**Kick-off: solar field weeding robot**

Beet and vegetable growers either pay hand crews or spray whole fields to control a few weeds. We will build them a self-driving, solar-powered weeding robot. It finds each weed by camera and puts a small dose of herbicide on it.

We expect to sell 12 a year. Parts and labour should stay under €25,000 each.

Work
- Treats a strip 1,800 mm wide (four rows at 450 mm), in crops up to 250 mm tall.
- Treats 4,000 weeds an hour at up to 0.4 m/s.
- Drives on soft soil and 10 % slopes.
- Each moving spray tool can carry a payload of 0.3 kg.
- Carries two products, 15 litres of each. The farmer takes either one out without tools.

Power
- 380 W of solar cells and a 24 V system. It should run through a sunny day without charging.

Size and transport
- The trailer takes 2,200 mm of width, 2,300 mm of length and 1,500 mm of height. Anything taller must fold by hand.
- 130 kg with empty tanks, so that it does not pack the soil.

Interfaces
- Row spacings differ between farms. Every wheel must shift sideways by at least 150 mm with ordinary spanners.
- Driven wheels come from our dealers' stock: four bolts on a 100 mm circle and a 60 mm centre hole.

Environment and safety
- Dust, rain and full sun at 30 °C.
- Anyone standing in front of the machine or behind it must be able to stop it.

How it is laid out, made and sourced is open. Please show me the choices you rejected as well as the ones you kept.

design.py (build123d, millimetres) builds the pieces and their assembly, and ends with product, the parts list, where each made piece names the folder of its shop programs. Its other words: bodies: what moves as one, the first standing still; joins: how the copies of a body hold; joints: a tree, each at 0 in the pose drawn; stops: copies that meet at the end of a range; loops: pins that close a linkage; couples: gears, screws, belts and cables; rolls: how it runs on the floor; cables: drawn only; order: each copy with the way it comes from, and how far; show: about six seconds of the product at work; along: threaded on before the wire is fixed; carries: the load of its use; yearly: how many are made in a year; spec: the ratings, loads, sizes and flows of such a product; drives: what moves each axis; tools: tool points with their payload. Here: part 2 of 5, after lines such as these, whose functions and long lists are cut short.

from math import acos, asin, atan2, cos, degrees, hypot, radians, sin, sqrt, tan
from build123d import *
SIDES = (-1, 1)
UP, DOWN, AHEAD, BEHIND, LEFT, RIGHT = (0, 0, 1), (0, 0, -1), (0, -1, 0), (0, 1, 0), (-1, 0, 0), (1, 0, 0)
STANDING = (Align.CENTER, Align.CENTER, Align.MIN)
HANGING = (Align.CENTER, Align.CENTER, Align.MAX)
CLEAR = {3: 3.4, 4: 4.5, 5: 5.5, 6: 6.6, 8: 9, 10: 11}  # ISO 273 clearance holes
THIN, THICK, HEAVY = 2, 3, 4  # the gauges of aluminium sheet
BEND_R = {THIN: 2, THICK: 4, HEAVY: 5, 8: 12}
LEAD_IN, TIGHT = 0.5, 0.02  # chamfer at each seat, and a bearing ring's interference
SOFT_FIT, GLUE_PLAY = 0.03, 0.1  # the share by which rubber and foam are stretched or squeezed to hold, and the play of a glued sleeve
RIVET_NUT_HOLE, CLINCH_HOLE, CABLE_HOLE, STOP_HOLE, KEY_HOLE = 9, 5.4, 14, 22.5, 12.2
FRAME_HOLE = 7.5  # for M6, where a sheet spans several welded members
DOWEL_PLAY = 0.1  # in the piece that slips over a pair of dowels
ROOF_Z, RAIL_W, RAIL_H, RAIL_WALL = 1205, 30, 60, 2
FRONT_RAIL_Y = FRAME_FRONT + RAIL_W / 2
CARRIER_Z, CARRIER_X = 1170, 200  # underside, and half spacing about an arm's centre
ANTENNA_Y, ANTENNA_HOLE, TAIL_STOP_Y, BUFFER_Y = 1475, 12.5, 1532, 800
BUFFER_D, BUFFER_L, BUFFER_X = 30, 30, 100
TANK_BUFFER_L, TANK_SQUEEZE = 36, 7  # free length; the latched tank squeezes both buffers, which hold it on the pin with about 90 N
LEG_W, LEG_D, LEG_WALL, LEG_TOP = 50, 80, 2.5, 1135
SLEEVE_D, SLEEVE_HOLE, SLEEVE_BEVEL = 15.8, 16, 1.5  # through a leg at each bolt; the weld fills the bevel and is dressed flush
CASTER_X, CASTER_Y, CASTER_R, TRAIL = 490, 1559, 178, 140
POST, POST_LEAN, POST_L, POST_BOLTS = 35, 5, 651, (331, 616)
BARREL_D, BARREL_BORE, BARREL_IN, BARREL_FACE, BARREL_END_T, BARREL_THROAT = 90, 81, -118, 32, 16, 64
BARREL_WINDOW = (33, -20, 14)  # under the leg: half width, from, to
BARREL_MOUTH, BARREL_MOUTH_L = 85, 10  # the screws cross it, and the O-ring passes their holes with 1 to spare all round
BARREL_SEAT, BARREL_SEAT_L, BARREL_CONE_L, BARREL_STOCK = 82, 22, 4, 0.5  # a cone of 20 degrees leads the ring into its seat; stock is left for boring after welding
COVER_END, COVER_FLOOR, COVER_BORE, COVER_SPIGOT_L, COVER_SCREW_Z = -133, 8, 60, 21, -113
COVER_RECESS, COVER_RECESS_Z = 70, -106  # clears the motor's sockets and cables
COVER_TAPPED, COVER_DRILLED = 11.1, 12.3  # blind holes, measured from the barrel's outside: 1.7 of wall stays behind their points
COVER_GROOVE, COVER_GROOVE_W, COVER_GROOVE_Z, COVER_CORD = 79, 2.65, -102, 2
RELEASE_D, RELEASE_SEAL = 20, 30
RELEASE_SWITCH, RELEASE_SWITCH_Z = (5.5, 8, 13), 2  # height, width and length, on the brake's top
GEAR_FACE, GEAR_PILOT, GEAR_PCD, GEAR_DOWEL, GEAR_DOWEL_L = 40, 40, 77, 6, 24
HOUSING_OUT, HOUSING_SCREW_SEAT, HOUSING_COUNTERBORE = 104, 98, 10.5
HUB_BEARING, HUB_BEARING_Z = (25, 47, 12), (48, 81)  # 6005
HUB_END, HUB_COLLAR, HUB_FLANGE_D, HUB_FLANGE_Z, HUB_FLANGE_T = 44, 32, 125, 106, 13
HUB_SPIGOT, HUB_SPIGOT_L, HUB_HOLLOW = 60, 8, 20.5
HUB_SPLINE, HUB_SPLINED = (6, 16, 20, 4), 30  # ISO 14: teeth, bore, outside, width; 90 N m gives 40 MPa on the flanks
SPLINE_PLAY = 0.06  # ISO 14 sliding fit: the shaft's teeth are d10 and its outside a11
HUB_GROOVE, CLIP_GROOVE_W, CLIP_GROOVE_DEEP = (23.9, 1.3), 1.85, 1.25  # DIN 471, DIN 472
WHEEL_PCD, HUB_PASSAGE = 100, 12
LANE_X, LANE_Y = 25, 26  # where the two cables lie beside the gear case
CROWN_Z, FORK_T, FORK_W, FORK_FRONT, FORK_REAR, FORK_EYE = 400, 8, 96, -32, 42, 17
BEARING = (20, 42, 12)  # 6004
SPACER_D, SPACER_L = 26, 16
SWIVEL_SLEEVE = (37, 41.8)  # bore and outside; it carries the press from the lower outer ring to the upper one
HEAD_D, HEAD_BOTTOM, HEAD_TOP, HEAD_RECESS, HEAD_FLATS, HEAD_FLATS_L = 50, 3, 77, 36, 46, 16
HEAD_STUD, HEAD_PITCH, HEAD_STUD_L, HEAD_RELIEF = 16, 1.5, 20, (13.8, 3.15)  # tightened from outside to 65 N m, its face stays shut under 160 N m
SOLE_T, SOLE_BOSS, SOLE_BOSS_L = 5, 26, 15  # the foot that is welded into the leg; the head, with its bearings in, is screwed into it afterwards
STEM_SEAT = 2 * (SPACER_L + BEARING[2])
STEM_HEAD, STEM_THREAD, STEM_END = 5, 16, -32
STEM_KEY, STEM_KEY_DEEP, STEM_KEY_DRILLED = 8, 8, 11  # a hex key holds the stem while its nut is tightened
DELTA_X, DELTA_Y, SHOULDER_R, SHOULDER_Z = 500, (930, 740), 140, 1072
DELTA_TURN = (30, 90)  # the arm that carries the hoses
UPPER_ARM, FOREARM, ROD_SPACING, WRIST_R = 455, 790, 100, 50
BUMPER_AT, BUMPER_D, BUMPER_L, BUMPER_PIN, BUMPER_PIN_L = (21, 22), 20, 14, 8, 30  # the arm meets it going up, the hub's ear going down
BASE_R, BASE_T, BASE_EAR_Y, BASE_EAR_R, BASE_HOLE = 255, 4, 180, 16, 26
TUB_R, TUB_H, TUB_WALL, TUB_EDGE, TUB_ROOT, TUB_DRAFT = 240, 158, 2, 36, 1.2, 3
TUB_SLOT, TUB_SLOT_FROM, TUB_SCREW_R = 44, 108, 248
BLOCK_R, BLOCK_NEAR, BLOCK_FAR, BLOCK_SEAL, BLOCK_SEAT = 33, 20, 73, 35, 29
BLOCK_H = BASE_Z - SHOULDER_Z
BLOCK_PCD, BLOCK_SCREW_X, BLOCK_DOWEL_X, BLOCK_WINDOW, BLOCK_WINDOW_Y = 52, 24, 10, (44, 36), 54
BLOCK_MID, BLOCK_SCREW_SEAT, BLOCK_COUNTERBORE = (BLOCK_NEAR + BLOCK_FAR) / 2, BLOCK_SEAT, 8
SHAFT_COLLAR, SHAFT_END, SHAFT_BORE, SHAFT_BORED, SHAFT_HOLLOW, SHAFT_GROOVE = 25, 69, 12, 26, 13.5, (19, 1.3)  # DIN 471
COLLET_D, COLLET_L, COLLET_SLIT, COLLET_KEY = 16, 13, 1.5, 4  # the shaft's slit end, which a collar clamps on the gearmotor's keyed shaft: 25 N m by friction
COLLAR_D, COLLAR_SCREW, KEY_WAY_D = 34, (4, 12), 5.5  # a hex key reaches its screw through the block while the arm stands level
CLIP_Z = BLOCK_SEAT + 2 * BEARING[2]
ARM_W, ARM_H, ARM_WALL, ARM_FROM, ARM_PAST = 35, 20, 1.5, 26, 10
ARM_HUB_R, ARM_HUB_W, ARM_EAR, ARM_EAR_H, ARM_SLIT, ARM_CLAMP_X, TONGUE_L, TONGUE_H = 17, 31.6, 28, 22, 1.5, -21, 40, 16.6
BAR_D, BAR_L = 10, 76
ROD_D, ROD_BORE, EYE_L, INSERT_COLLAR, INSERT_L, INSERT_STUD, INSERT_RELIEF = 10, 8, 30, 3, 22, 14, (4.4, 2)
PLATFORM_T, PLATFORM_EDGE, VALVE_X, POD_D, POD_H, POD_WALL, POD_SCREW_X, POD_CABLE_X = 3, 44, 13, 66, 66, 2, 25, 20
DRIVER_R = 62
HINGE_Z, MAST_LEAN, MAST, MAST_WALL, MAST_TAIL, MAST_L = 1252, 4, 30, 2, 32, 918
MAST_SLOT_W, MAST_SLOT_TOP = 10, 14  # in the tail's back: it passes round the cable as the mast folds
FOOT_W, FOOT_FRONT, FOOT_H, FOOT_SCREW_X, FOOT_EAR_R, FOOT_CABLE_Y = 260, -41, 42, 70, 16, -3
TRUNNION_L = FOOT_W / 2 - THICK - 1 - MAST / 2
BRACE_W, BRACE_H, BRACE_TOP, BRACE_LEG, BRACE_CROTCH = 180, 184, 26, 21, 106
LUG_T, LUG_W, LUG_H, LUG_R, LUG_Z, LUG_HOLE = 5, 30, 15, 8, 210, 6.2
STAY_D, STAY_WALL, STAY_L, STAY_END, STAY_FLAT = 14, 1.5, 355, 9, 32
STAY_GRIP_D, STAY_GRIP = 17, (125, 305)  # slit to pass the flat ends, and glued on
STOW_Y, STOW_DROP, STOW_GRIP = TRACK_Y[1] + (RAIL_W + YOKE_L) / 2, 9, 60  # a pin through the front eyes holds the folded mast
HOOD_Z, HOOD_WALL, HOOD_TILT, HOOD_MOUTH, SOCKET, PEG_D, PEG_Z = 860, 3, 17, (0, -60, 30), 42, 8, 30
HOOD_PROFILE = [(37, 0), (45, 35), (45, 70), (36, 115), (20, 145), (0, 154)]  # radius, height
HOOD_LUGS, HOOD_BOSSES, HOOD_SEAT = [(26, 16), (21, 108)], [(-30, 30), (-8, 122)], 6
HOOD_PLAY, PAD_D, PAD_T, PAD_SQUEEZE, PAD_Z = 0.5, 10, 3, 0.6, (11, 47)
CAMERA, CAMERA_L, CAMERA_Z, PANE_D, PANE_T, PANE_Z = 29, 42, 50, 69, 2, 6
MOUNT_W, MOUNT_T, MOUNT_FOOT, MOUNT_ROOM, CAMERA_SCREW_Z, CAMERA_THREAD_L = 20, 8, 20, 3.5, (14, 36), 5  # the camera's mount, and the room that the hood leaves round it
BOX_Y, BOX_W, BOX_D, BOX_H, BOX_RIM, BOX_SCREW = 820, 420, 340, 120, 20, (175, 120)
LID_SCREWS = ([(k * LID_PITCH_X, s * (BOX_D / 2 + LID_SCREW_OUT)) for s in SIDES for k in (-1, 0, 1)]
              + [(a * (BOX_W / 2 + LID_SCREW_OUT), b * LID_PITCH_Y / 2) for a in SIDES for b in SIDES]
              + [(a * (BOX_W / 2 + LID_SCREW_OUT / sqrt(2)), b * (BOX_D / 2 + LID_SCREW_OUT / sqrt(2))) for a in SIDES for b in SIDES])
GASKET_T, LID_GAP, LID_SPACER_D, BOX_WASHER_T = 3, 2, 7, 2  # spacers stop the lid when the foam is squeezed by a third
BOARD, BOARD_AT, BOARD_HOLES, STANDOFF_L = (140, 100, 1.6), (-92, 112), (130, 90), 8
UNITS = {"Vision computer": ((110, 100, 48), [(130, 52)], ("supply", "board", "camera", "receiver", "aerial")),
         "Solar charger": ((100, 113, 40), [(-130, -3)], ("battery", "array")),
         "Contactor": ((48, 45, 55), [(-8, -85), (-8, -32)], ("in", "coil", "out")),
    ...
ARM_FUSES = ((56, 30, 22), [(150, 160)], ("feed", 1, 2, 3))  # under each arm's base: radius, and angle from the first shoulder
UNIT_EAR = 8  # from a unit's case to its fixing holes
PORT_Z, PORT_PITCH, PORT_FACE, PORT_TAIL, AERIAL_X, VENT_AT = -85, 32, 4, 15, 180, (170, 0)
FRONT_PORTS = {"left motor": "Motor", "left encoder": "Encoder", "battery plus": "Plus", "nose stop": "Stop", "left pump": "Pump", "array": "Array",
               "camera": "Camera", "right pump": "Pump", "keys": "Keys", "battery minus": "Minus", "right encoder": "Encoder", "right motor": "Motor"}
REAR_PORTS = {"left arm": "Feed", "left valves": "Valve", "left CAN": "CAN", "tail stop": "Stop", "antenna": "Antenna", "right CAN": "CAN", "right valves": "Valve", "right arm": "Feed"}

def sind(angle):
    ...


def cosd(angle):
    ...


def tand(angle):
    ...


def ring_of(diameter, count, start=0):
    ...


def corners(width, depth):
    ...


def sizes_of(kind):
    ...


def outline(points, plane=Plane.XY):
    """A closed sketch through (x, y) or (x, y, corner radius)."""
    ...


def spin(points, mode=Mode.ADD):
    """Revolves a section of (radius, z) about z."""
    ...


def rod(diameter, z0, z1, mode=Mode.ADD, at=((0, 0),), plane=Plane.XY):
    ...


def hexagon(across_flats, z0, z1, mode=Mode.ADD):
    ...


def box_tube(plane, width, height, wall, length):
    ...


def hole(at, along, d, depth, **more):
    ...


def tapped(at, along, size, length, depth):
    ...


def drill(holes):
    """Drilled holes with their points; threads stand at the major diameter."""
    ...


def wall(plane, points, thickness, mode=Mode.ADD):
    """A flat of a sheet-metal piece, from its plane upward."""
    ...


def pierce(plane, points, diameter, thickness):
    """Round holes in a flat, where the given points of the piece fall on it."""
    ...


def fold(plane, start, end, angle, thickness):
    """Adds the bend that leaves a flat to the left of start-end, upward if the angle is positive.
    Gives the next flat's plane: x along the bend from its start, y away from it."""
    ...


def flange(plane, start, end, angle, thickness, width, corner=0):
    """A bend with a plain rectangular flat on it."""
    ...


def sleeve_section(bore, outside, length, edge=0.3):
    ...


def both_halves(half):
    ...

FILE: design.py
def leg_sleeve(length):
    with BuildPart() as sleeve:
        rod(SLEEVE_D, -length, 0)
        chamfer(sleeve.edges().filter_by(GeomType.CIRCLE), SLEEVE_BEVEL)
        rod(CLEAR[8], -length, 0, Mode.SUBTRACT)
    return sleeve.part


def make_front_sleeve():
    return leg_sleeve(LEG_W)


def make_rear_sleeve():
    return leg_sleeve(POST)


HUB_SHOULDER = HUB_BEARING_Z[1] + HUB_BEARING[2]
GEAR_SCREWS, GEAR_DOWELS = ring_of(GEAR_PCD, 4, 45), ring_of(GEAR_PCD, 2, 90)
GEAR_DOWEL_IN = (GEAR_DOWEL_L - GEAR_FACE + BARREL_FACE) / 2
COVER_SCREWS = [(Vector(x, y, COVER_SCREW_Z), Vector(x, y).normalized()) for x, y in ring_of(BARREL_D, 3, 60)]
BARREL_HOLES = ([tapped((x, y, BARREL_FACE), DOWN, 6, BARREL_END_T + 2, BARREL_END_T + 4) for x, y in GEAR_SCREWS]
                + [hole((x, y, BARREL_FACE), DOWN, GEAR_DOWEL - 0.2, GEAR_DOWEL_IN + 2, ream=GEAR_DOWEL - TIGHT) for x, y in GEAR_DOWELS]
                + [hole(at, -out, CLEAR[4], 6) for at, out in COVER_SCREWS])
HOUSING_HOLES = ([hole((x, y, HOUSING_OUT), DOWN, CLEAR[6], HOUSING_OUT - GEAR_FACE + 2) for x, y in GEAR_SCREWS]
                 + [hole((x, y, GEAR_FACE), UP, GEAR_DOWEL - 0.2, GEAR_DOWEL_IN + 2, ream=GEAR_DOWEL + DOWEL_PLAY) for x, y in GEAR_DOWELS])
COVER_HOLES = [tapped(at, -out, 4, COVER_TAPPED, COVER_DRILLED) for at, out in COVER_SCREWS]


def barrel_blank():
    """As it is welded to the leg."""
    r, bore, throat, inner = BARREL_D / 2, BARREL_BORE / 2, BARREL_THROAT / 2, BARREL_FACE - BARREL_END_T
    mouth, cone = BARREL_MOUTH / 2 - BARREL_STOCK, BARREL_IN + BARREL_MOUTH_L
    with BuildPart() as blank:
        spin([(mouth, BARREL_IN), (r - LEAD_IN, BARREL_IN), (r, BARREL_IN + LEAD_IN), (r, BARREL_FACE), (throat, BARREL_FACE), (throat, inner), (bore, inner),
              (bore, cone + BARREL_CONE_L), (mouth, cone)])
    return blank.part


def barrel_window():
    half, near, far = BARREL_WINDOW
    return outline(both_halves([(half, near, 10), (half, far, 10)]), Plane.YZ)


def make_leg_barrel():
    """Its face, mouth, seat and holes are cut after welding; it holds no bearing."""
    mouth, throat, c = BARREL_MOUTH / 2, BARREL_THROAT / 2, 2 * LEAD_IN
    with BuildPart() as barrel:
        add(barrel_blank())
        extrude(barrel_window(), BARREL_D, mode=Mode.SUBTRACT)
        spin([(0, BARREL_IN), (mouth + LEAD_IN, BARREL_IN), (mouth, BARREL_IN + LEAD_IN), (mouth, BARREL_IN + BARREL_MOUTH_L), (0, BARREL_IN + BARREL_MOUTH_L)], Mode.SUBTRACT)
        rod(BARREL_SEAT, BARREL_IN, BARREL_IN + BARREL_SEAT_L, Mode.SUBTRACT)
        spin([(0, BARREL_FACE), (throat + c, BARREL_FACE), (throat, BARREL_FACE - c), (0, BARREL_FACE - c)], Mode.SUBTRACT)
        drill(BARREL_HOLES)
    return barrel.part


def make_drive_housing():
    """Carries the hub's bearings and centres the gearmotor; it is screwed and dowelled to the barrel through the gearmotor's flange."""
    r, seat, pilot, c = BARREL_D / 2, (HUB_BEARING[1] - TIGHT) / 2, GEAR_PILOT / 2, LEAD_IN
    with BuildPart() as housing:
        spin([(pilot + c, GEAR_FACE), (r - c, GEAR_FACE), (r, GEAR_FACE + c), (r, HOUSING_OUT - c), (r - c, HOUSING_OUT), (seat + c, HOUSING_OUT),
              (seat, HOUSING_OUT - c), (seat, HUB_BEARING_Z[0]), (pilot, HUB_BEARING_Z[0]), (pilot, GEAR_FACE + c)])
        rod(HUB_BEARING[1] + 2 * CLIP_GROOVE_DEEP, HUB_SHOULDER, HUB_SHOULDER + CLIP_GROOVE_W, Mode.SUBTRACT)
        rod(HOUSING_COUNTERBORE, HOUSING_SCREW_SEAT, HOUSING_OUT, Mode.SUBTRACT, GEAR_SCREWS)
        drill(HOUSING_HOLES)
    return housing.part


def make_motor_cover():
    """The screws go into blind holes in its collar, outside the O-ring on its smaller spigot."""
    r, collar, spigot, groove, seal, c = BARREL_D / 2, BARREL_MOUTH / 2 - 0.1, BARREL_SEAT / 2 - 0.1, COVER_GROOVE / 2, RELEASE_SEAL / 2, LEAD_IN
    step, end, floor, land = BARREL_IN + BARREL_MOUTH_L - c, BARREL_IN + COVER_SPIGOT_L, COVER_END + COVER_FLOOR, COVER_GROOVE_Z + COVER_GROOVE_W
    with BuildPart() as cover:
        spin([(seal + c, COVER_END), (r - 2, COVER_END), (r, COVER_END + 2), (r, BARREL_IN - c), (r - c, BARREL_IN), (collar, BARREL_IN),
              (collar, step - c), (collar - c, step), (spigot, step), (spigot, COVER_GROOVE_Z), (groove, COVER_GROOVE_Z), (groove, land), (spigot, land),
              (spigot, end - c), (spigot - c, end), (COVER_RECESS / 2, end), (COVER_RECESS / 2, COVER_RECESS_Z), (COVER_BORE / 2, COVER_RECESS_Z),
              (COVER_BORE / 2, floor), (RELEASE_D / 2 + 2, floor), (RELEASE_D / 2 + 2, floor - 1), (seal, floor - 1), (seal, COVER_END + c)])
        drill(COVER_HOLES)
    return cover.part


HUB_FACE = HUB_FLANGE_Z + HUB_FLANGE_T
WHEEL_BOLTS = ring_of(WHEEL_PCD, 4)


def spline_section(play=0):
    teeth, bore, outside, width = HUB_SPLINE
    with BuildSketch() as section:
        Circle((bore - play) / 2)
        with PolarLocations(0, teeth):
            Rectangle(outside / 2 - 3 * play, width - play, align=(Align.MIN, Align.CENTER))
    return section.sketch


def make_wheel_hub():
    r, c, end = (HUB_BEARING[0] + TIGHT / 2) / 2, LEAD_IN, HUB_FACE + HUB_SPIGOT_L
    groove, rim, bore = HUB_BEARING_Z[0] - HUB_GROOVE[1], HUB_FLANGE_D / 2, HUB_SPLINE[1] / 2
    with BuildPart() as hub:
        spin([(bore + c, HUB_END), (r - c, HUB_END), (r, HUB_END + c), (r, groove), (HUB_GROOVE[0] / 2, groove), (HUB_GROOVE[0] / 2, HUB_BEARING_Z[0]),
              (r, HUB_BEARING_Z[0]), (r, HUB_SHOULDER), (HUB_COLLAR / 2 - c, HUB_SHOULDER), (HUB_COLLAR / 2, HUB_SHOULDER + 3 * c), (HUB_COLLAR / 2, HUB_FLANGE_Z),
              (rim - c, HUB_FLANGE_Z), (rim, HUB_FLANGE_Z + c), (rim, HUB_FACE - c), (rim - c, HUB_FACE), (HUB_SPIGOT / 2, HUB_FACE),
              (HUB_SPIGOT / 2, end - 1), (HUB_SPIGOT / 2 - 1, end), (HUB_HOLLOW / 2, end), (HUB_HOLLOW / 2, HUB_END + HUB_SPLINED),
              (bore, HUB_END + HUB_SPLINED), (bore, HUB_END + c)])
        extrude(Pos(0, 0, HUB_END) * spline_section(), HUB_SPLINED, mode=Mode.SUBTRACT)
        rod(10, HUB_FLANGE_Z, HUB_FACE, Mode.SUBTRACT, WHEEL_BOLTS)  # M10
        rod(HUB_PASSAGE, HUB_FLANGE_Z, HUB_FACE, Mode.SUBTRACT, GEAR_SCREWS)  # the housing's screws pass here
    return hub.part


HUB_SPACER_L = HUB_BEARING_Z[1] - HUB_BEARING_Z[0] - HUB_BEARING[2]


def make_hub_spacer():
    with BuildPart() as spacer:
        spin(sleeve_section(HUB_BEARING[0] + 0.2, HUB_COLLAR - 1, HUB_SPACER_L))
    return spacer.part


def make_leg_foot():
    r, boss, thread, top, c = HEAD_D / 2, SOLE_BOSS / 2, HEAD_STUD / 2, SOLE_T + SOLE_BOSS_L, LEAD_IN
    with BuildPart() as foot:
        spin([(thread, 0), (r - c, 0), (r, c), (r, SOLE_T), (boss, SOLE_T), (boss, top - 1), (boss - 1, top), (thread, top)])
    return foot.part


def make_caster_head():
    r, seat, stud, neck, c = HEAD_D / 2, (BEARING[1] - TIGHT) / 2, HEAD_STUD / 2, HEAD_RELIEF[0] / 2, LEAD_IN
    top, relief, roof = HEAD_TOP + HEAD_STUD_L, HEAD_TOP + HEAD_RELIEF[1], STEM_SEAT + STEM_HEAD + 1
    with BuildPart() as head:
        spin([(seat + c, HEAD_BOTTOM), (r - c, HEAD_BOTTOM), (r, HEAD_BOTTOM + c), (r, HEAD_TOP - c), (r - c, HEAD_TOP), (neck, HEAD_TOP), (neck, relief), (stud, relief),
              (stud, top - 1), (stud - 1, top), (0, top), (0, roof), (HEAD_RECESS / 2, roof), (HEAD_RECESS / 2, STEM_SEAT), (seat, STEM_SEAT), (seat, HEAD_BOTTOM + c)])
        rod(BEARING[1] + 2 * CLIP_GROOVE_DEEP, SPACER_L - CLIP_GROOVE_W, SPACER_L, Mode.SUBTRACT)
        with Locations(*[(0, s * (HEAD_FLATS + HEAD_D) / 2, HEAD_TOP) for s in SIDES]):
            Box(HEAD_D, HEAD_D, HEAD_FLATS_L, align=HANGING, mode=Mode.SUBTRACT)  # for a spanner
    return head.part


def make_swivel_sleeve():
    with BuildPart() as sleeve:
        spin(sleeve_section(*SWIVEL_SLEEVE, SPACER_L))
    return sleeve.part


STEM_STEP = 4  # the thread's run-out lies inside the lower spacer


def make_caster_stem():
    r, thread, head, c = BEARING[0] / 2, STEM_THREAD / 2, SPACER_D / 2, LEAD_IN
    with BuildPart() as stem:
        spin([(0, STEM_END), (thread - 1.5, STEM_END), (thread, STEM_END + 1.5), (thread, STEM_STEP), (r - c, STEM_STEP), (r, STEM_STEP + c), (r, STEM_SEAT),
              (head, STEM_SEAT), (head, STEM_SEAT + STEM_HEAD - c), (head - c, STEM_SEAT + STEM_HEAD), (0, STEM_SEAT + STEM_HEAD)])
        hexagon(STEM_KEY + 0.1, STEM_END, STEM_END + STEM_KEY_DEEP, Mode.SUBTRACT)
        drill([hole((0, 0, STEM_END), UP, STEM_KEY, STEM_KEY_DRILLED)])
    return stem.part


def make_caster_fork():
    setback = FORK_T + BEND_R[FORK_T]
    half, crown = FORK_W / 2 - BEND_R[FORK_T], Plane.XY.offset(-FORK_T)
    drop = CROWN_Z - CASTER_R - setback
    blade = [(FORK_FRONT, 0), (FORK_FRONT, 20, 8), (55, 50, 70), (TRAIL - FORK_EYE + 4, drop + FORK_EYE, 14),
             (TRAIL + FORK_EYE + 4, drop + FORK_EYE, 14), (108, 25, 70), (FORK_REAR, 3), (FORK_REAR, 0)]  # y, depth
    with BuildPart() as fork:
        wall(crown, [(-half, FORK_FRONT), (half, FORK_FRONT), (half, FORK_REAR), (-half, FORK_REAR)], FORK_T)
        pierce(crown, [(0, 0, 0)], STEM_THREAD + 0.3, FORK_T)
        for s in SIDES:
            side = fold(crown, *[(s * half, FORK_FRONT), (s * half, FORK_REAR)][::-s], -90, FORK_T)
            wall(side, [(p[0] - FORK_FRONT if s < 0 else FORK_REAR - p[0], *p[1:]) for p in blade], FORK_T)
            pierce(side, [(0, TRAIL, CASTER_R - CROWN_Z)], CLEAR[8], FORK_T)
    return fork.part


def tapped_bar(diameter, length, size, thread):
    with BuildPart() as bar:
        Cylinder(diameter / 2, length)
        chamfer(bar.edges().filter_by(GeomType.CIRCLE), LEAD_IN)
        drill([tapped((0, 0, s * length / 2), (0, 0, -s), size, thread, thread + 4) for s in SIDES])
    return bar.part


AXLE_THREAD, BAR_THREAD = (8, 18), (5, 10)  # size, length


def make_caster_axle():
    return tapped_bar(BEARING[0], FORK_W, *AXLE_THREAD)


def make_caster_spacer():
    with BuildPart() as spacer:
        spin(sleeve_section(BEARING[0] + 0.1, SPACER_D, SPACER_L))
    return spacer.part


# Delta arms. In a shoulder's frame x points outward, y up, and z along the shaft toward the motor.

ARM_TURNS = (0, 120, 240)
BASE_SHOULDERS = [Rot(0, 0, DELTA_TURN[0] + a) * Pos(SHOULDER_R, 0, -BLOCK_H) * Rot(90, 0, 0) for a in ARM_TURNS]
BASE_DRIVERS = [Rot(0, 0, DELTA_TURN[0] + a) * Pos(DRIVER_R, 0) * Rot(0, 0, -90) for a in ARM_TURNS]
BASE_FUSES = [Rot(0, 0, DELTA_TURN[0] + a) * Pos(radius, 0) * Rot(0, 0, 90) for radius, a in ARM_FUSES[1]]
BASE_EARS = corners(2 * CARRIER_X, 2 * BASE_EAR_Y)
TUB_SCREWS = ring_of(2 * TUB_SCREW_R, 6, -10)
TUB_HOLES = [hole((x, y, 0), DOWN, CLEAR[4], TUB_WALL + 1) for x, y in TUB_SCREWS]
DRIVER_SCREW_X = UNITS["Servo driver"][0][0] / 2 + UNIT_EAR


def on_blocks(x):
    return [tuple((shoulder * Pos(s * x, BLOCK_H, BLOCK_MID)).position)[:2] for shoulder in BASE_SHOULDERS for s in SIDES]


DRIVER_SCREWS = [tuple((driver * Pos(s * DRIVER_SCREW_X, 0)).position)[:2] for driver in BASE_DRIVERS + BASE_FUSES for s in SIDES]
BASE_HOLES = ([tapped((x, y, 0), UP, 4, BASE_T + 2, BASE_T + 4) for x, y in TUB_SCREWS + DRIVER_SCREWS]
              + [hole((x, y, 0), UP, 3.8, BASE_T + 3, ream=4 + DOWEL_PLAY) for x, y in on_blocks(BLOCK_DOWEL_X)])


def make_arm_base():
    with BuildPart() as base:
        with BuildSketch() as plate:
            Circle(BASE_R)
            with Locations(*[(s * CARRIER_X, 0) for s in SIDES]):
                SlotCenterToCenter(2 * BASE_EAR_Y, 2 * BASE_EAR_R, rotation=90)
            Circle(BASE_HOLE / 2, mode=Mode.SUBTRACT)
        extrude(plate.sketch, BASE_T)
        pierce(Plane.XY, BASE_EARS, FRAME_HOLE, BASE_T)
        pierce(Plane.XY, on_blocks(BLOCK_SCREW_X), CLEAR[6], BASE_T)
        drill(BASE_HOLES)
    return base.part


def tub_form(inset):
    """Hangs from z = 0; one wall in, it is the forming tool."""
    r = TUB_R - inset
    with BuildPart() as form:
        spin([(0, 0), (r, 0), (r - (TUB_H - inset) * tand(TUB_DRAFT), inset - TUB_H, TUB_EDGE - inset), (0, inset - TUB_H)])
    return form.part


def tub_slot():
    return [(BASE_R + 20, TUB_SLOT / 2), (TUB_SLOT_FROM, TUB_SLOT / 2, 10), (TUB_SLOT_FROM, -TUB_SLOT / 2, 10), (BASE_R + 20, -TUB_SLOT / 2)]


def make_arm_cover():
    with BuildPart() as cover:
        add(tub_form(0))
        rod(2 * BASE_R, -TUB_WALL, 0)
        fillet(cover.edges().filter_by(GeomType.CIRCLE).filter_by_position(Axis.Z, -TUB_WALL - 0.1, 0.1 - TUB_WALL).sort_by(SortBy.RADIUS)[0], TUB_ROOT)
        add(tub_form(TUB_WALL), mode=Mode.SUBTRACT)
        for turn in ARM_TURNS:
            wall(Plane.XY.rotated((0, 0, DELTA_TURN[0] + turn)), tub_slot(), -TUB_H, Mode.SUBTRACT)
        drill(TUB_HOLES)
    return cover.part


BLOCK_OUTLINE = both_halves([(BLOCK_R, -BLOCK_R, BLOCK_R - 3), (BLOCK_R, BLOCK_H)])
BLOCK_OPENING = [(x, BLOCK_WINDOW_Y + y, 9) for x, y in both_halves([(BLOCK_WINDOW[0] / 2, s * BLOCK_WINDOW[1] / 2) for s in SIDES])]
BLOCK_SCREWS = ring_of(BLOCK_PCD, 4)
COLLAR_Z = SHAFT_END - COLLET_L / 2
BLOCK_HOLES = ([tapped((s * BLOCK_SCREW_X, BLOCK_H, BLOCK_MID), AHEAD, 6, 14, 17) for s in SIDES]
               + [hole((s * BLOCK_DOWEL_X, BLOCK_H, BLOCK_MID), AHEAD, 3.8, 24, ream=4 - TIGHT) for s in SIDES]
               + [hole((*BUMPER_AT, BLOCK_NEAR), UP, BUMPER_PIN - 0.2, BUMPER_PIN_L - BUMPER_L + 2, ream=BUMPER_PIN - TIGHT),
                  hole((BLOCK_R, COLLAR_SCREW[1], COLLAR_Z), LEFT, KEY_WAY_D, 22)])


def make_shoulder_block():
    seat, seal, c = (BEARING[1] - TIGHT) / 2, BLOCK_SEAL / 2, LEAD_IN
    with BuildPart() as block:
        wall(Plane.XY.offset(BLOCK_NEAR), BLOCK_OUTLINE, BLOCK_FAR - BLOCK_NEAR)
        wall(Plane.XY, BLOCK_OPENING, BLOCK_FAR, Mode.SUBTRACT)
        spin([(0, BLOCK_NEAR), (seal + c, BLOCK_NEAR), (seal, BLOCK_NEAR + c), (seal, BLOCK_SEAT), (seat, BLOCK_SEAT),
              (seat, BLOCK_FAR - c), (seat + c, BLOCK_FAR), (0, BLOCK_FAR)], Mode.SUBTRACT)
        rod(CLEAR[4], BLOCK_NEAR, BLOCK_FAR, Mode.SUBTRACT, BLOCK_SCREWS)
        rod(BLOCK_COUNTERBORE, BLOCK_NEAR, BLOCK_SCREW_SEAT, Mode.SUBTRACT, BLOCK_SCREWS)
        rod(BEARING[1] + 2 * CLIP_GROOVE_DEEP, CLIP_Z, CLIP_Z + CLIP_GROOVE_W, Mode.SUBTRACT)
        drill(BLOCK_HOLES)
    return block.part


PIN_D = 5
SHAFT_HOLES = [hole((0, BEARING[0] / 2, 0), AHEAD, PIN_D, BEARING[0] + 3)]


def make_shoulder_shaft():
    r, collar, collet, c, hub = BEARING[0] / 2, SHAFT_COLLAR / 2, COLLET_D / 2, LEAD_IN, ARM_HUB_W / 2
    groove, land, root, bored = SHAFT_GROOVE[0] / 2, CLIP_Z + SHAFT_GROOVE[1], SHAFT_END - COLLET_L, SHAFT_END - SHAFT_BORED
    with BuildPart() as shaft:
        spin([(SHAFT_HOLLOW / 2, -hub), (r - c, -hub), (r, c - hub), (r, hub), (collar, hub), (collar, BLOCK_SEAT - 2 * c), (collar - c, BLOCK_SEAT), (r, BLOCK_SEAT),
              (r, CLIP_Z), (groove, CLIP_Z), (groove, land), (r, land), (r, root - 0.3), (r - 0.3, root), (collet, root), (collet, SHAFT_END - c), (collet - c, SHAFT_END),
              (SHAFT_BORE / 2 + c, SHAFT_END), (SHAFT_BORE / 2, SHAFT_END - c), (SHAFT_BORE / 2, bored), (SHAFT_HOLLOW / 2, bored)])
        with Locations((0, 0, root)):
            Box(COLLET_SLIT, BEARING[0], COLLET_L, align=STANDING, mode=Mode.SUBTRACT)
        with BuildSketch(Plane.YZ) as key_slot:
            with Locations((0, SHAFT_END)):
                SlotOverall(2 * (COLLET_L - c), COLLET_KEY, rotation=90)
        extrude(key_slot.sketch, r, mode=Mode.SUBTRACT)
        drill(SHAFT_HOLES)
    return shaft.part


ARM_HUB_HOLES = [hole((0, ARM_HUB_R, 0), AHEAD, PIN_D, 2 * ARM_HUB_R + 3),
                 hole((ARM_CLAMP_X, ARM_EAR_H / 2, 0), AHEAD, CLEAR[5], ARM_EAR_H / 2 - 0.5),
                 tapped((ARM_CLAMP_X, -ARM_EAR_H / 2, 0), BEHIND, 5, ARM_EAR_H / 2 + 1, ARM_EAR_H / 2 + 4)]


def arm_hub_outline():
    half = [(-ARM_EAR, ARM_EAR_H / 2, 2), (-14, ARM_EAR_H / 2, 6), (-8, ARM_HUB_R, 8), (8, ARM_HUB_R, 8), (18, ARM_H / 2, 6),
            (ARM_FROM - 4.5, ARM_H / 2), (ARM_FROM - 1.5, TONGUE_H / 2, 5.5), (ARM_FROM + TONGUE_L, TONGUE_H / 2, 2)]
    return half + [(p[0], -p[1], *p[2:]) for p in half[::-1]]


def make_arm_hub():
    r, w, c = BEARING[0] / 2, ARM_HUB_W / 2, LEAD_IN
    with BuildPart() as hub:
        wall(Plane.XY.offset(-w), arm_hub_outline(), ARM_HUB_W)
        spin([(0, -w), (r + c, -w), (r, c - w), (r, w - c), (r + c, w), (0, w)], Mode.SUBTRACT)
        Box(ARM_EAR, ARM_SLIT, ARM_HUB_W, align=(Align.MAX, Align.CENTER, Align.CENTER), mode=Mode.SUBTRACT)
        drill(ARM_HUB_HOLES)
    return hub.part


ARM_HOLES = [hole((UPPER_ARM, 0, ARM_W / 2), DOWN, BAR_D + 0.1, ARM_W + 2)]


def make_upper_arm():
    with BuildPart() as arm:
        box_tube(Plane.YZ.offset(ARM_FROM), ARM_H, ARM_W, ARM_WALL, UPPER_ARM + ARM_PAST - ARM_FROM)
        drill(ARM_HOLES)
    return arm.part


def make_cross_bar():
    return tapped_bar(BAR_D, BAR_L, *BAR_THREAD)


def make_rod_insert():
    """M6 stud below z = 0; the spigot leaves 0.1 a side for the epoxy, which sets in a jig with both eyes screwed home and lined up."""
    spigot, end, neck, relief = ROD_BORE / 2 - 0.1, INSERT_COLLAR + INSERT_L, INSERT_RELIEF[0] / 2, -INSERT_RELIEF[1]
    with BuildPart() as insert:
        spin([(0, -INSERT_STUD), (2.3, -INSERT_STUD), (3, 0.7 - INSERT_STUD), (3, relief), (neck, relief), (neck, 0), (ROD_D / 2, 0), (ROD_D / 2, INSERT_COLLAR),
              (spigot, INSERT_COLLAR), (spigot, end - LEAD_IN), (spigot - LEAD_IN, end), (0, end)])
    return insert.part


VALVES, POD_SCREWS = [(0, s * VALVE_X) for s in SIDES], [(s * POD_SCREW_X, 0) for s in SIDES]


def make_platform():
    edge = [Vector(WRIST_R - BAR_D / 2, s * PLATFORM_EDGE / 2).rotate(Axis.Z, turn) for turn in ARM_TURNS for s in SIDES]
    with BuildPart() as platform:
        wall(Plane.XY, [(p.X, p.Y, 3) for p in edge], PLATFORM_T)
        pierce(Plane.XY, VALVES, 10.2, PLATFORM_T)  # G1/8
        pierce(Plane.XY, POD_SCREWS, CLEAR[4], PLATFORM_T)
    return platform.part


def make_spray_head():
    with BuildPart() as pod:
        rod(POD_D, 0, POD_H)
        fillet(pod.edges().sort_by(Axis.Z)[-1], 6)
        offset(amount=-POD_WALL, openings=pod.faces().sort_by(Axis.Z)[0])
        rod(13, 0, 10, at=POD_SCREWS)
        rod(5, 0, 10, Mode.SUBTRACT, POD_SCREWS)  # M4 inserts
        rod(12, POD_H - POD_WALL, POD_H, Mode.SUBTRACT, VALVES)
        rod(7, POD_H - POD_WALL, POD_H, Mode.SUBTRACT, [(POD_CABLE_X, 0)])
    return pod.part


# Mast

MAST_HOLES = [hole((MAST / 2, 0, HOOD_Z + PEG_Z), LEFT, PEG_D + 0.5, MAST + 2), hole((MAST / 2, STOW_DROP, STOW_Y - FRONT_RAIL_Y), LEFT, CLEAR[6], MAST + 2)]


def make_mast():
    with BuildPart() as mast:
        box_tube(Plane.XY.offset(-MAST_TAIL), MAST, MAST, MAST_WALL, MAST_TAIL + MAST_L)
        with BuildSketch(Plane.ZX) as slot:
            with Locations((MAST_SLOT_TOP - MAST_TAIL, 0)):
                SlotOverall(2 * MAST_TAIL, MAST_SLOT_W)
        extrude(slot.sketch, MAST, mode=Mode.SUBTRACT)
        drill(MAST_HOLES)
    return mast.part


FOOT_HOLES = [hole((s * FOOT_W / 2, 0, HINGE_Z - ROOF_Z), (-s, 0, 0), 9.8, THICK + 3, ream=10) for s in SIDES]

def folded_foot():
    """y = 0 lies under the hinge. The rear flange stops the mast's tail."""
    setback = THICK + BEND_R[THICK]
    half, front, rise = FOOT_W / 2 - setback, FOOT_FRONT + setback, HINGE_Z - ROOF_Z - setback
    rear = MAST / 2 * cosd(MAST_LEAN) + MAST_TAIL * sind(MAST_LEAN) - BEND_R[THICK]
    with BuildPart() as foot:
        wall(Plane.XY, [(-half, front), (half, front), (half, rear), (-half, rear)], THICK)
        flange(Plane.XY, (half, front), (-half, front), 90, THICK, FOOT_H - setback, 5)
        flange(Plane.XY, (-MAST, rear), (MAST, rear), 90, THICK, 18, 4)
        for s in SIDES:
            ear = fold(Plane.XY, *[(s * half, front + 4), (s * half, rear)][::-s], 90, THICK)
            edge = [(front + 4, 0), (front + 4, FOOT_H - setback, 5), (-10, rise + FOOT_EAR_R, 12), (rear, rise + FOOT_EAR_R, 12), (rear, 0)]
            wall(ear, [(p[0] - front - 4 if s < 0 else rear - p[0], *p[1:]) for p in edge], THICK)
        pierce(Plane.XY, [(s * FOOT_SCREW_X, 0) for s in SIDES], CLEAR[6], THICK)
        pierce(Plane.XY, [(0, FOOT_CABLE_Y)], CABLE_HOLE, THICK)
    return foot.part


def make_mast_foot():
    with BuildPart() as foot:
        add(folded_foot())
        drill(FOOT_HOLES)
    return foot.part


TRUNNION_HOLLOW, TRUNNION_THREAD = (22, 80), (6, 14)


def make_mast_trunnion():
    with BuildPart() as trunnion:
        rod(MAST, 0, TRUNNION_L)
        chamfer(trunnion.edges().filter_by(GeomType.CIRCLE), LEAD_IN)
        drill([hole((0, 0, 0), UP, *TRUNNION_HOLLOW), tapped((0, 0, TRUNNION_L), DOWN, *TRUNNION_THREAD, 30)])
    return trunnion.part


def make_mast_brace():
    foot = BRACE_W / 2 - BRACE_LEG
    taper = (BRACE_W - BRACE_TOP) / 2 / BRACE_H
    with BuildPart() as brace:
        wall(Plane.XY, both_halves([(foot - taper * BRACE_CROTCH, BRACE_CROTCH, 3), (foot, -6), (BRACE_W / 2, -6, 2), (BRACE_TOP / 2, BRACE_H, 3)]), THICK)
    return brace.part


def make_stay_lug():
    with BuildPart() as lug:
        wall(Plane.XY, both_halves([(LUG_W / 2, 0), (LUG_R, LUG_H + LUG_R + 1, LUG_R)]), LUG_T)
        pierce(Plane.XY, [(0, LUG_H)], LUG_HOLE, LUG_T)
    return lug.part


STAY_FLAT_W = 3.1416 * (STAY_D - STAY_WALL) / 2 + STAY_WALL


def make_mast_stay():
    """A tube with both ends pressed flat; its holes lie at z = 0 and STAY_L."""
    flat, round_from = STAY_FLAT - STAY_END, STAY_FLAT - STAY_END + 1.2 * STAY_D
    with BuildPart() as stay:
        with BuildSketch(Plane.XY.offset(flat)) as pressed:
            SlotOverall(STAY_FLAT_W, 2 * STAY_WALL, rotation=90)
        with BuildSketch(Plane.XY.offset(round_from)):
            Circle(STAY_D / 2)
        loft()
        extrude(pressed.sketch, -STAY_FLAT)
        rod(STAY_D, round_from, STAY_L / 2)
        rod(STAY_D - 2 * STAY_WALL, round_from, STAY_L / 2, Mode.SUBTRACT)
        rod(LUG_HOLE, -STAY_D, STAY_D, Mode.SUBTRACT, plane=Plane.YZ)
        mirror(about=Plane.XY.offset(STAY_L / 2))
    return stay.part


EGG = Pos(HOOD_MOUTH) * Rot(-HOOD_TILT, 0, 0)  # the camera looks down its -z


def on_egg(y, z):
    return tuple((EGG * Pos(0, y, z)).position)[1:]


HOOD_SCREWS = HOOD_LUGS + [on_egg(y, z) for y, z in HOOD_BOSSES]
HOOD_PADS = [Pos(MAST / 2 + PAD_T - PAD_SQUEEZE, 0, z) * Rot(0, 90, 0) for z in PAD_Z]
MOUNT_HOLES = [hole((0, *on_egg(CAMERA / 2 + MOUNT_T, CAMERA_Z + z)), -Plane(EGG).y_dir, CLEAR[3], MOUNT_T + 2) for z in CAMERA_SCREW_Z]


def mount_outline():
    seat, back, top, face, end = CAMERA / 2, CAMERA / 2 + MOUNT_T, CAMERA_Z + CAMERA_L, -MAST / 2, MAST_L - HOOD_Z
    return [(face, end - MOUNT_FOOT), (face, end), (*on_egg(back, CAMERA_Z + 6), 8), (*on_egg(back, top), 2), on_egg(seat, top), on_egg(seat, CAMERA_Z),
            (face - 3 * MAST_WALL, end - MOUNT_FOOT, 2)]


def make_camera_mount():
    """Welded to the mast's front. The camera is screwed to its bare seat on thermal paste, so the mast is its cooling fin: 3 W raise its case by 12 K."""
    with BuildPart() as mount:
        wall(Plane.YZ.offset(-MOUNT_W / 2), mount_outline(), MOUNT_W)
        drill(MOUNT_HOLES)
    return mount.part


def egg_form(inset):
    height = HOOD_PROFILE[-1][1]
    points = [(max(r - inset, 0), z * (height - inset) / height) for r, z in HOOD_PROFILE]
    with BuildPart() as egg:
        with BuildSketch(Plane(EGG * Plane.YZ.location)):
            with BuildLine():
                Spline(points, tangents=((0.35, 1), (-1, 0)))
                Polyline(points[-1], (0, 0), points[0])
            make_face()
        revolve(axis=Axis(HOOD_MOUTH, Plane(EGG).z_dir))
    return egg.part


def hood_half(side):
    """Rubber pads in the right half press the mast against the left one. Seam and window are bedded in non-setting sealant."""
    with BuildPart() as room:
        add(egg_form(HOOD_WALL))
        with Locations(EGG):
            Box(100, 100, 11, align=STANDING, mode=Mode.SUBTRACT)  # window seat
        Box(SOCKET + 4, SOCKET - 2, MAST_L - HOOD_Z + 4, align=STANDING, mode=Mode.SUBTRACT)
        rod(13, -50, 50, Mode.SUBTRACT, HOOD_SCREWS[2:], Plane.YZ)
    with BuildPart() as hood:
        for z, y, width, depth in ((0, 0, SOCKET, SOCKET), (70, 0, SOCKET, SOCKET), (140, -5, 20, 28)):
            with BuildSketch(Plane((0, y, z))):
                RectangleRounded(width, depth, 8)
        loft(ruled=True)
        add(egg_form(0))
        rod(13, -8, HOOD_SEAT, at=HOOD_LUGS, plane=Plane.YZ)
        add(room.part, mode=Mode.SUBTRACT)
        with Locations((HOOD_PLAY / 2, 0, 0)):
            Box(MAST + HOOD_PLAY, MAST + HOOD_PLAY, MAST_L - HOOD_Z, align=STANDING, mode=Mode.SUBTRACT)
        for pad in HOOD_PADS:
            rod(PAD_D + 1, -PAD_T, 0, Mode.SUBTRACT, plane=Plane(pad))
        with Locations((0, -3, 0)):
            Box(16, 20, 110, align=STANDING, mode=Mode.SUBTRACT)  # cable way
        with BuildSketch(Plane.YZ) as round_mount:
            offset(outline(mount_outline()), MOUNT_ROOM)
        extrude(round_mount.sketch, MOUNT_W / 2 + MOUNT_ROOM, both=True, mode=Mode.SUBTRACT)
        rod(PANE_D - 5, 0, 12, Mode.SUBTRACT, plane=Plane(EGG))
        rod(PANE_D + 1, PANE_Z, PANE_Z + PANE_T + HOOD_PLAY, Mode.SUBTRACT, plane=Plane(EGG))
        split(bisect_by=Plane.YZ, keep=Keep.TOP if side > 0 else Keep.BOTTOM)
        rod(PEG_D, *sorted((side * (MAST / 2 - MAST_WALL), side * (MAST / 2 + 1))), at=[(0, PEG_Z)], plane=Plane.YZ)
        if side > 0:
            rod(CLEAR[4], 0, HOOD_SEAT, Mode.SUBTRACT, HOOD_SCREWS, Plane.YZ)
            rod(8, HOOD_SEAT, 50, Mode.SUBTRACT, HOOD_SCREWS, Plane.YZ)
        else:
            rod(5, -8, 0, Mode.SUBTRACT, HOOD_SCREWS, Plane.YZ)  # M4 inserts
    return hood.part


def make_left_hood():
    return hood_half(-1)


def make_right_hood():
    return hood_half(1)


def make_camera_window():
    with BuildPart() as pane:
        rod(PANE_D, 0, PANE_T)
    return pane.part


# Electronics box; z = 0 is its top

UNIT_STUDS = [(x + s * (size[0] / 2 + UNIT_EAR), y) for size, spots, _ in UNITS.values() for x, y in spots for s in SIDES]
BOARD_SCREWS = corners(*BOARD_HOLES) + [(0, s * BOARD_HOLES[1] / 2) for s in SIDES]
BOARD_STUDS = [(BOARD_AT[0] + x, BOARD_AT[1] + y) for x, y in BOARD_SCREWS]
STUD_HOLES = [hole((x, y, 0), DOWN, size, THIN + 2) for size, points in ((4, UNIT_STUDS), (3, BOARD_STUDS)) for x, y in points]  # clinched studs leave the top tight
PORTS = {name: (row[name], PORT_PITCH * (k - (len(row) - 1) / 2), s)
         for s, row in zip(SIDES, (FRONT_PORTS, REAR_PORTS)) for k, name in enumerate(row)}  # kind, x, wall


def make_electronics_box():
    """Top and four walls. The corner seams are welded, and the walls stand on a closed rim that is welded on all round."""
    setback, top = THIN + BEND_R[THIN], Plane.XY.offset(-THIN)
    a, b, depth, lap = BOX_W / 2 - setback, BOX_D / 2 - setback, BOX_H - setback - THICK, BEND_R[THIN] - 0.1
    round_about = [(-a, -b), (-a, b), (a, b), (a, -b), (-a, -b)]
    with BuildPart() as box:
        wall(top, round_about[:4], THIN)
        pierce(top, corners(2 * BOX_SCREW[0], 2 * BOX_SCREW[1]), FRAME_HOLE, THIN)
        drill(STUD_HOLES)
        for start, end, facing in zip(round_about, round_about[1:], (0, 1, 0, -1)):
            length = hypot(end[0] - start[0], end[1] - start[1])
            side = fold(top, start, end, -90, THIN)
            wall(side, [(0, 0), (length, 0), (length + lap, 2), (length + lap, depth), (-lap, depth), (-lap, 2)], THIN)
            for kind, x, _ in (port for port in PORTS.values() if port[2] == facing):
                pierce(side, [(x, 0, PORT_Z)], sizes_of(kind)["hole"], THIN)
            if facing > 0:
                pierce(side, [(s * AERIAL_X, 0, PORT_Z) for s in SIDES], ANTENNA_HOLE, THIN)
    return box.part


def make_box_rim():
    """One unbroken face for the gasket."""
    with BuildPart() as rim:
        with BuildSketch():
            RectangleRounded(BOX_W + 2 * BOX_RIM, BOX_D + 2 * BOX_RIM, BOX_RIM)
            RectangleRounded(BOX_W - 8, BOX_D - 8, 4, mode=Mode.SUBTRACT)
        extrude(amount=THICK)
        pierce(Plane.XY, LID_SCREWS, CLINCH_HOLE, THICK)
    return rim.part


def make_box_lid():
    with BuildPart() as lid:
        with BuildSketch():
            RectangleRounded(BOX_W + 2 * BOX_RIM, BOX_D + 2 * BOX_RIM, BOX_RIM)
        extrude(amount=THIN)
        pierce(Plane.XY, LID_SCREWS, CLEAR[4], THIN)
        pierce(Plane.XY, [VENT_AT], ANTENNA_HOLE, THIN)
    return lid.part


def make_lid_gasket():
    """At its free thickness: flange and lid each press 0.5 into it."""
    with BuildPart() as gasket:
        with BuildSketch():
            RectangleRounded(BOX_W + 2 * BOX_RIM, BOX_D + 2 * BOX_RIM, BOX_RIM)
            RectangleRounded(BOX_W - 8, BOX_D - 8, 4, mode=Mode.SUBTRACT)
        extrude(amount=GASKET_T)
        pierce(Plane.XY, LID_SCREWS, LID_SPACER_D * (1 - SOFT_FIT), GASKET_T)
    return gasket.part


def make_control_board():
    with BuildPart() as board:
        Box(*BOARD, align=STANDING)
        pierce(Plane.XY, BOARD_SCREWS, 3.2, BOARD[2])
    return board.part


# Standard parts

ACROSS_FLATS = {3: 5.5, 4: 7, 6: 10, 8: 13, 10: 16, 16: 24}


def shank(size, length):
    spin([(0, 0), (size / 2, 0), (size / 2, 0.6 - length), (size / 2 - 0.6, -length), (0, -length)])


def make_cap_screw(size, length):
    r, key = {3: (2.75, 2.5), 4: (3.5, 3), 5: (4.25, 4), 6: (5, 5), 8: (6.5, 6), 10: (8, 8)}[size]
    with BuildPart() as screw:
        shank(size, length)
        spin([(0, 0), (r, 0), (r, 0.9 * size), (0.9 * r, size), (0, size)])
        hexagon(key, 0.45 * size, size, Mode.SUBTRACT)
    return screw.part


def make_button_screw(size, length):
    r, key = {4: (3.8, 2.5), 6: (5.25, 4), 8: (7, 5)}[size]
    with BuildPart() as screw:
        shank(size, length)
        spin([(0, 0), (r, 0), (r, 0.08 * size), (0.9 * r, 0.22 * size), (0.45 * r, 0.55 * size), (0, 0.55 * size)])
        hexagon(key, 0.22 * size, size, Mode.SUBTRACT)
    return screw.part


def make_bolt(size, length):
    with BuildPart() as bolt:
        shank(size, length)
        hexagon(ACROSS_FLATS[size], 0, {6: 4, 8: 5.3, 10: 6.4}[size])
    return bolt.part


def make_nyloc(size):
    flats, height = {3: (2.4, 4), 4: (3.2, 5), 6: (5.2, 7), 8: (6.8, 9.2), 16: (14.8, 19.6)}[size]
    with BuildPart() as nut:
        hexagon(ACROSS_FLATS[size], 0, flats)
        spin([(0, flats), (0.47 * ACROSS_FLATS[size], flats), (0.4 * ACROSS_FLATS[size], height), (0, height)])
        rod(size, 0, height, Mode.SUBTRACT)
    return nut.part


PANEL_NUT_H = 2.8


def make_panel_nut(size, across_flats):
    with BuildPart() as nut:
        hexagon(across_flats, 0, PANEL_NUT_H)
        rod(size, 0, PANEL_NUT_H, Mode.SUBTRACT)
    return nut.part


def make_carriage_bolt():
    with BuildPart() as bolt:
        shank(8, 25)
        Box(8, 8, 5, align=HANGING)
        spin([(0, 0), (10, 0), (10, 0.6), (7, 2.8), (3, 4.5), (0, 4.5)])
    return bolt.part


def make_flange_nut():
    with BuildPart() as nut:
        hexagon(ACROSS_FLATS[8], 0, 8)
        spin([(0, 0), (8.95, 0), (8.95, 1.2), (6, 2.6), (0, 2.6)])
        rod(8, 0, 8, Mode.SUBTRACT)
    return nut.part


def make_ring(bore, outside, z0, z1):
    """Washers, spacers, inserts and plain tube."""
    with BuildPart() as ring:
        rod(outside, z0, z1)
        rod(bore, z0, z1, Mode.SUBTRACT)
    return ring.part


def turned(points):
    with BuildPart() as piece:
        spin(points)
    return piece.part


def make_dowel(diameter, length):
    r = diameter / 2
    return turned([(0, 0), (r - 0.3, 0), (r, 0.8), (r, length - 0.8), (r - 0.3, length), (0, length)])


def make_spring_pin(diameter, length):
    """As its hole squeezes it; free, it is 0.5 larger."""
    with BuildPart() as pin:
        add(make_dowel(diameter, length))
        rod(0.6 * diameter, 0, length, Mode.SUBTRACT)
        Box(diameter, 0.4, length, align=(Align.MIN, Align.CENTER, Align.MIN), mode=Mode.SUBTRACT)
    return pin.part


def make_rivet_nut():
    return turned([(3.6, 0), (4.95, 0), (4.5, -0.5), (4.5, -14), (3, -14), (3, -7), (3.6, -7)])


def make_clinch_nut(size):
    body, height, neck = {4: (7.9, 2, 5.4), 6: (11, 4, 8.7)}[size]
    return turned([(size / 2, -0.9), (neck / 2, -0.9), (neck / 2, 0), (body / 2, 0), (body / 2, height), (size / 2, height)])


def make_stud(size, length):
    return turned([(0, 0), (size / 2, 0), (size / 2, length - 0.4), (size / 2 - 0.4, length), (0, length)])


def make_hood_pad():
    return turned([(0, 0), (PAD_D / 2, 0), (PAD_D / 2 - 0.8, -PAD_T), (0, -PAD_T)])


def make_inner_ring(bore, outside, width):
    return turned(sleeve_section(bore, bore + 7, width, 0.6))


def make_outer_ring(bore, outside, width):
    a, b, c = bore / 2 + 3.55, outside / 2 - 3.2, outside / 2
    return turned([(a, 0.3), (b, 0.3), (b, 0), (c - 0.6, 0), (c, 0.6), (c, width - 0.6), (c - 0.6, width), (b, width), (b, width - 0.3), (a, width - 0.3)])


def make_lip_seal(shaft, bore):
    a, b = shaft / 2, bore / 2
    return turned([(a, 0), (b, 0), (b, 7), (b - 1.5, 7), (b - 1.5, 1.5), (a + 2, 1.5), (a + 2, 6), (a, 6)])


def make_circlip(inside, outside, thickness, gap):
    with BuildPart() as clip:
        rod(outside, 0, thickness)
        rod(inside, 0, thickness, Mode.SUBTRACT)
        Box(gap, outside, thickness, align=(Align.CENTER, Align.MAX, Align.MIN), mode=Mode.SUBTRACT)
        eye = gap / 2 + 2
        rod(2, 0, thickness, Mode.SUBTRACT, [(s * eye, -sqrt(((inside + outside) / 4) ** 2 - eye ** 2)) for s in SIDES])
    return clip.part


def make_cover_seal():
    with BuildPart() as ring:
        Torus((COVER_GROOVE + COVER_CORD) / 2, COVER_CORD / 2)
    return ring.part


def make_shaft_collar():
    seat, offset_y = COLLAR_SCREW
    with BuildPart() as collar:
        spin([(r, z - COLLET_L / 2) for r, z in sleeve_section(COLLET_D, COLLAR_D, COLLET_L, LEAD_IN)])
        Box(COLLET_SLIT, COLLAR_D, COLLET_L, align=(Align.CENTER, Align.MIN, Align.CENTER), mode=Mode.SUBTRACT)
        for diameter, x0, x1 in ((5, -COLLAR_D, 0), (CLEAR[5], 0, seat), (9, seat, COLLAR_D)):
            rod(diameter, x0, x1, Mode.SUBTRACT, [(offset_y, 0)], Plane.YZ)
    return collar.part


def make_hole_plug(stem, length, cap, rise):
    r = stem / 2
    return turned([(0, 0), (r - 1.2, 0), (r - 1.2, -length), (r, -length), (r, 0), (cap / 2, 0), (cap / 2 - 0.1 * rise, 0.8 * rise, 0.5 * rise), (0, rise)])


def make_tube_plug(width, height, skin):
    with BuildPart() as plug:
        Box(width, height, 4, align=STANDING)
        fillet(plug.edges().filter_by(Axis.Z), skin)
        Box(width - 2 * skin, height - 2 * skin, 13, align=HANGING)  # its ribs as the tube squeezes them
        Box(width - 4 * skin, height - 4 * skin, 13, align=HANGING, mode=Mode.SUBTRACT)
    return plug.part


PIVOT_L = 6


def make_pivot_screw():
    with BuildPart() as screw:
        shank(6, 11)
        rod(7.97, 0, PIVOT_L)
        rod(13, PIVOT_L, PIVOT_L + 5.5)
        hexagon(4, PIVOT_L + 2, PIVOT_L + 6, Mode.SUBTRACT)
    return screw.part


def make_pivot_bush():
    return turned([(4.02, 0), (7.5, 0), (7.5, 1), (5.02, 1), (5.02, 5.5), (4.02, 5.5)])


def make_lock_pin(grip):
    tip = -grip - 7
    return turned([(0, tip), (2.5, tip), (3, tip + 1), (3, 0), (5, 0), (5, 6), (9, 9), (9, 16), (3, 16), (3, 19), (0, 19)])


def make_stay_grip():
    with BuildPart() as grip:
        add(make_ring(STAY_D + GLUE_PLAY, STAY_GRIP_D, *STAY_GRIP))
        Box(0.5, STAY_GRIP_D, STAY_L, align=(Align.CENTER, Align.MAX, Align.MIN), mode=Mode.SUBTRACT)
    return grip.part


def make_buffer():
    with BuildPart() as buffer:
        shank(8, 20)
        rod(BUFFER_D, 0, BUFFER_L)
    return buffer.part


def make_tank_buffer():
    """At its free length."""
    r = BUFFER_D / 2
    with BuildPart() as buffer:
        shank(8, 20)
        spin([(0, 0), (r, 0), (r, 3), (r / 2, TANK_BUFFER_L, r / 2), (0, TANK_BUFFER_L)])
    return buffer.part


# Bought units

# Diameter and length of each stage, from the mounting face backward
WHEEL_MOTOR = dict(flange=(BARREL_D, GEAR_FACE - BARREL_FACE), pilot=(GEAR_PILOT, 3), shaft=(HUB_SPLINE[2], 34),
                   holes=[(CLEAR[6], 8, GEAR_SCREWS), (GEAR_DOWEL + 2 * DOWEL_PLAY, 8, GEAR_DOWELS)],
                   stack=dict(gear=(63, 76), stator=(60, 40), encoder=(34, 26), brake=(46, 22)))
ARM_MOTOR = dict(flange=(62, 10), pilot=(BEARING[1], 3), shaft=(SHAFT_BORE, 28), holes=[(4, 9, BLOCK_SCREWS)],
                 stack=dict(gear=(52, 44), stator=(45, 27), brake=(40, 19), encoder=(30, 8)))
ROTOR_SHAFT, SUN_D, MOTOR_SOCKET_Z = 6, 10, 9


def rear_of(unit, stage):
    """The mounting face is z = 0."""
    stages = list(unit["stack"])
    return -sum(unit["stack"][name][1] for name in stages[:stages.index(stage) + 1])


def front_of(unit, stage):
    return rear_of(unit, stage) + unit["stack"][stage][1]


def make_gear_case(unit):
    rear, r, pilot, bore = rear_of(unit, "gear"), unit["stack"]["gear"][0] / 2, unit["pilot"][0] / 2 - 0.02, unit["shaft"][0] / 2 + 0.03
    rim, back = unit["flange"][0] / 2, -unit["flange"][1]
    with BuildPart() as case:
        spin([(bore, unit["pilot"][1]), (pilot - 0.3, unit["pilot"][1]), (pilot, unit["pilot"][1] - 0.3), (pilot, 0), (rim, 0), (rim, back),
              (r, back), (r, rear), (7, rear), (7, rear + 4), (r - 4, rear + 4), (r - 4, -14), (bore, -14)])
        for diameter, depth, points in unit["holes"]:
            rod(diameter, -depth, 0, Mode.SUBTRACT, points)
    return case.part


def plain_carrier(unit):
    """As far as the gear case's nose."""
    rear, drum, neck, nose = rear_of(unit, "gear") + 4.1, unit["stack"]["gear"][0] / 2 - 4.5, unit["shaft"][0] / 2 - 0.01, unit["pilot"][1]
    spin([(0, nose), (neck, nose), (neck, -14.1), (drum, -14.1), (drum, rear), (SUN_D / 2 + 0.2, rear), (SUN_D / 2 + 0.2, rear + 12), (0, rear + 12)])


def make_wheel_carrier():
    nose, r, end = WHEEL_MOTOR["pilot"][1], WHEEL_MOTOR["shaft"][0] / 2, WHEEL_MOTOR["shaft"][1]
    with BuildPart() as output:
        plain_carrier(WHEEL_MOTOR)
        extrude(Pos(0, 0, nose) * spline_section(SPLINE_PLAY), end - nose)
        spin([(r - 1.5, end), (r + 1, end), (r + 1, end - 2.5)], Mode.SUBTRACT)  # lead-in
    return output.part


def make_arm_carrier():
    with BuildPart() as output:
        plain_carrier(ARM_MOTOR)
        rod(SHAFT_BORE - TIGHT, 0, ARM_MOTOR["shaft"][1])
        chamfer(output.edges().sort_by(Axis.Z)[-1], LEAD_IN)
        with BuildSketch(Plane.YZ) as key:
            with Locations((0, BLOCK_FAR - COLLAR_Z - LEAD_IN)):
                SlotOverall(COLLET_L - 1, COLLET_KEY - TIGHT, rotation=90)  # DIN 6885
        extrude(key.sketch, SHAFT_BORE / 2 + 1.5)
    return output.part


def make_stator(unit):
    diameter, length = unit["stack"]["stator"]
    with BuildPart() as stator:
        spin(sleeve_section(ROTOR_SHAFT + 0.06, diameter, length))
        rod(0.65 * diameter + 1, 5, length - 5, Mode.SUBTRACT)
    return stator.part


def make_rotor(unit):
    gear, brake, encoder, stack = rear_of(unit, "gear"), front_of(unit, "brake"), front_of(unit, "encoder"), unit["stack"]
    with BuildPart() as rotor:
        rod(ROTOR_SHAFT, min(brake, encoder) - 4, gear + 5)
        rod(SUN_D, gear + 5, gear + 15)
        rod(0.65 * stack["stator"][0], rear_of(unit, "stator") + 5.1, gear - 5.1)  # magnets
        rod(0.7 * stack["brake"][0], brake - 4, brake - 0.2)  # brake disc
        rod(0.6 * stack["encoder"][0], encoder - 4, encoder - 1)  # encoder ring
    return rotor.part


def make_brake(unit):
    diameter, length = unit["stack"]["brake"]
    with BuildPart() as brake:
        spin(sleeve_section(ROTOR_SHAFT + 2, diameter, length))
        rod(0.7 * diameter + 2, length - 4.2, length, Mode.SUBTRACT)
    return brake.part


def make_brake_release():
    """A quarter turn of its wing forces the release switch open, lifts the brake's plate and stays in a notch; its cam is left out"""
    with BuildPart() as release:
        rod(ROTOR_SHAFT + 1.94, 0, 15)
        spin([(0, 0), (RELEASE_D / 2, 0), (RELEASE_D / 2, -20), (RELEASE_D / 2 - 2, -22), (0, -22)])
        with Locations(*[(0, s * (RELEASE_D / 2 + 3), -10) for s in SIDES]):
            Box(RELEASE_D, RELEASE_D, RELEASE_D, align=HANGING, mode=Mode.SUBTRACT)
    return release.part


def make_release_switch():
    """Its two contacts are shut only while the hand release is at rest."""
    (height, width, length), brake = RELEASE_SWITCH, WHEEL_MOTOR["stack"]["brake"][0]
    with BuildPart() as switch:
        Box(brake / 2 + height, width, length, align=(Align.MIN, Align.CENTER, Align.MIN))
        rod(brake, 0, length, Mode.SUBTRACT)
    return switch.part


def make_arm_encoder():
    diameter, length = ARM_MOTOR["stack"]["encoder"]
    with BuildPart() as encoder:
        rod(diameter, 0, length)
        rod(0.6 * diameter + 2, length - 5, length, Mode.SUBTRACT)
        with Locations((diameter / 2, 0, 0)):
            Box(8, 12, length - 1, align=STANDING)  # keyed socket
    return encoder.part


def make_wheel_encoder():
    diameter, length = WHEEL_MOTOR["stack"]["encoder"]
    with BuildPart() as encoder:
        rod(diameter, 0, length)
        with Locations((0, 0, MOTOR_SOCKET_Z)):
            Box(8, 2 * LANE_Y + 9, 14, align=(Align.MAX, Align.CENTER, Align.CENTER))  # a keyed socket at each end
        rod(0.6 * diameter + 2, 0, length, Mode.SUBTRACT)
    return encoder.part


def about_mid_plane(half):
    return half + [(p[0], -p[1], *p[2:]) for p in half[::-1]]


RIM_SEAT, RIM_FLANGE, RIM_HALF, RIM_DISC, LUGS, LUG_SLANT = 127, 141, 43, 3, 18, 42  # ten-inch rim
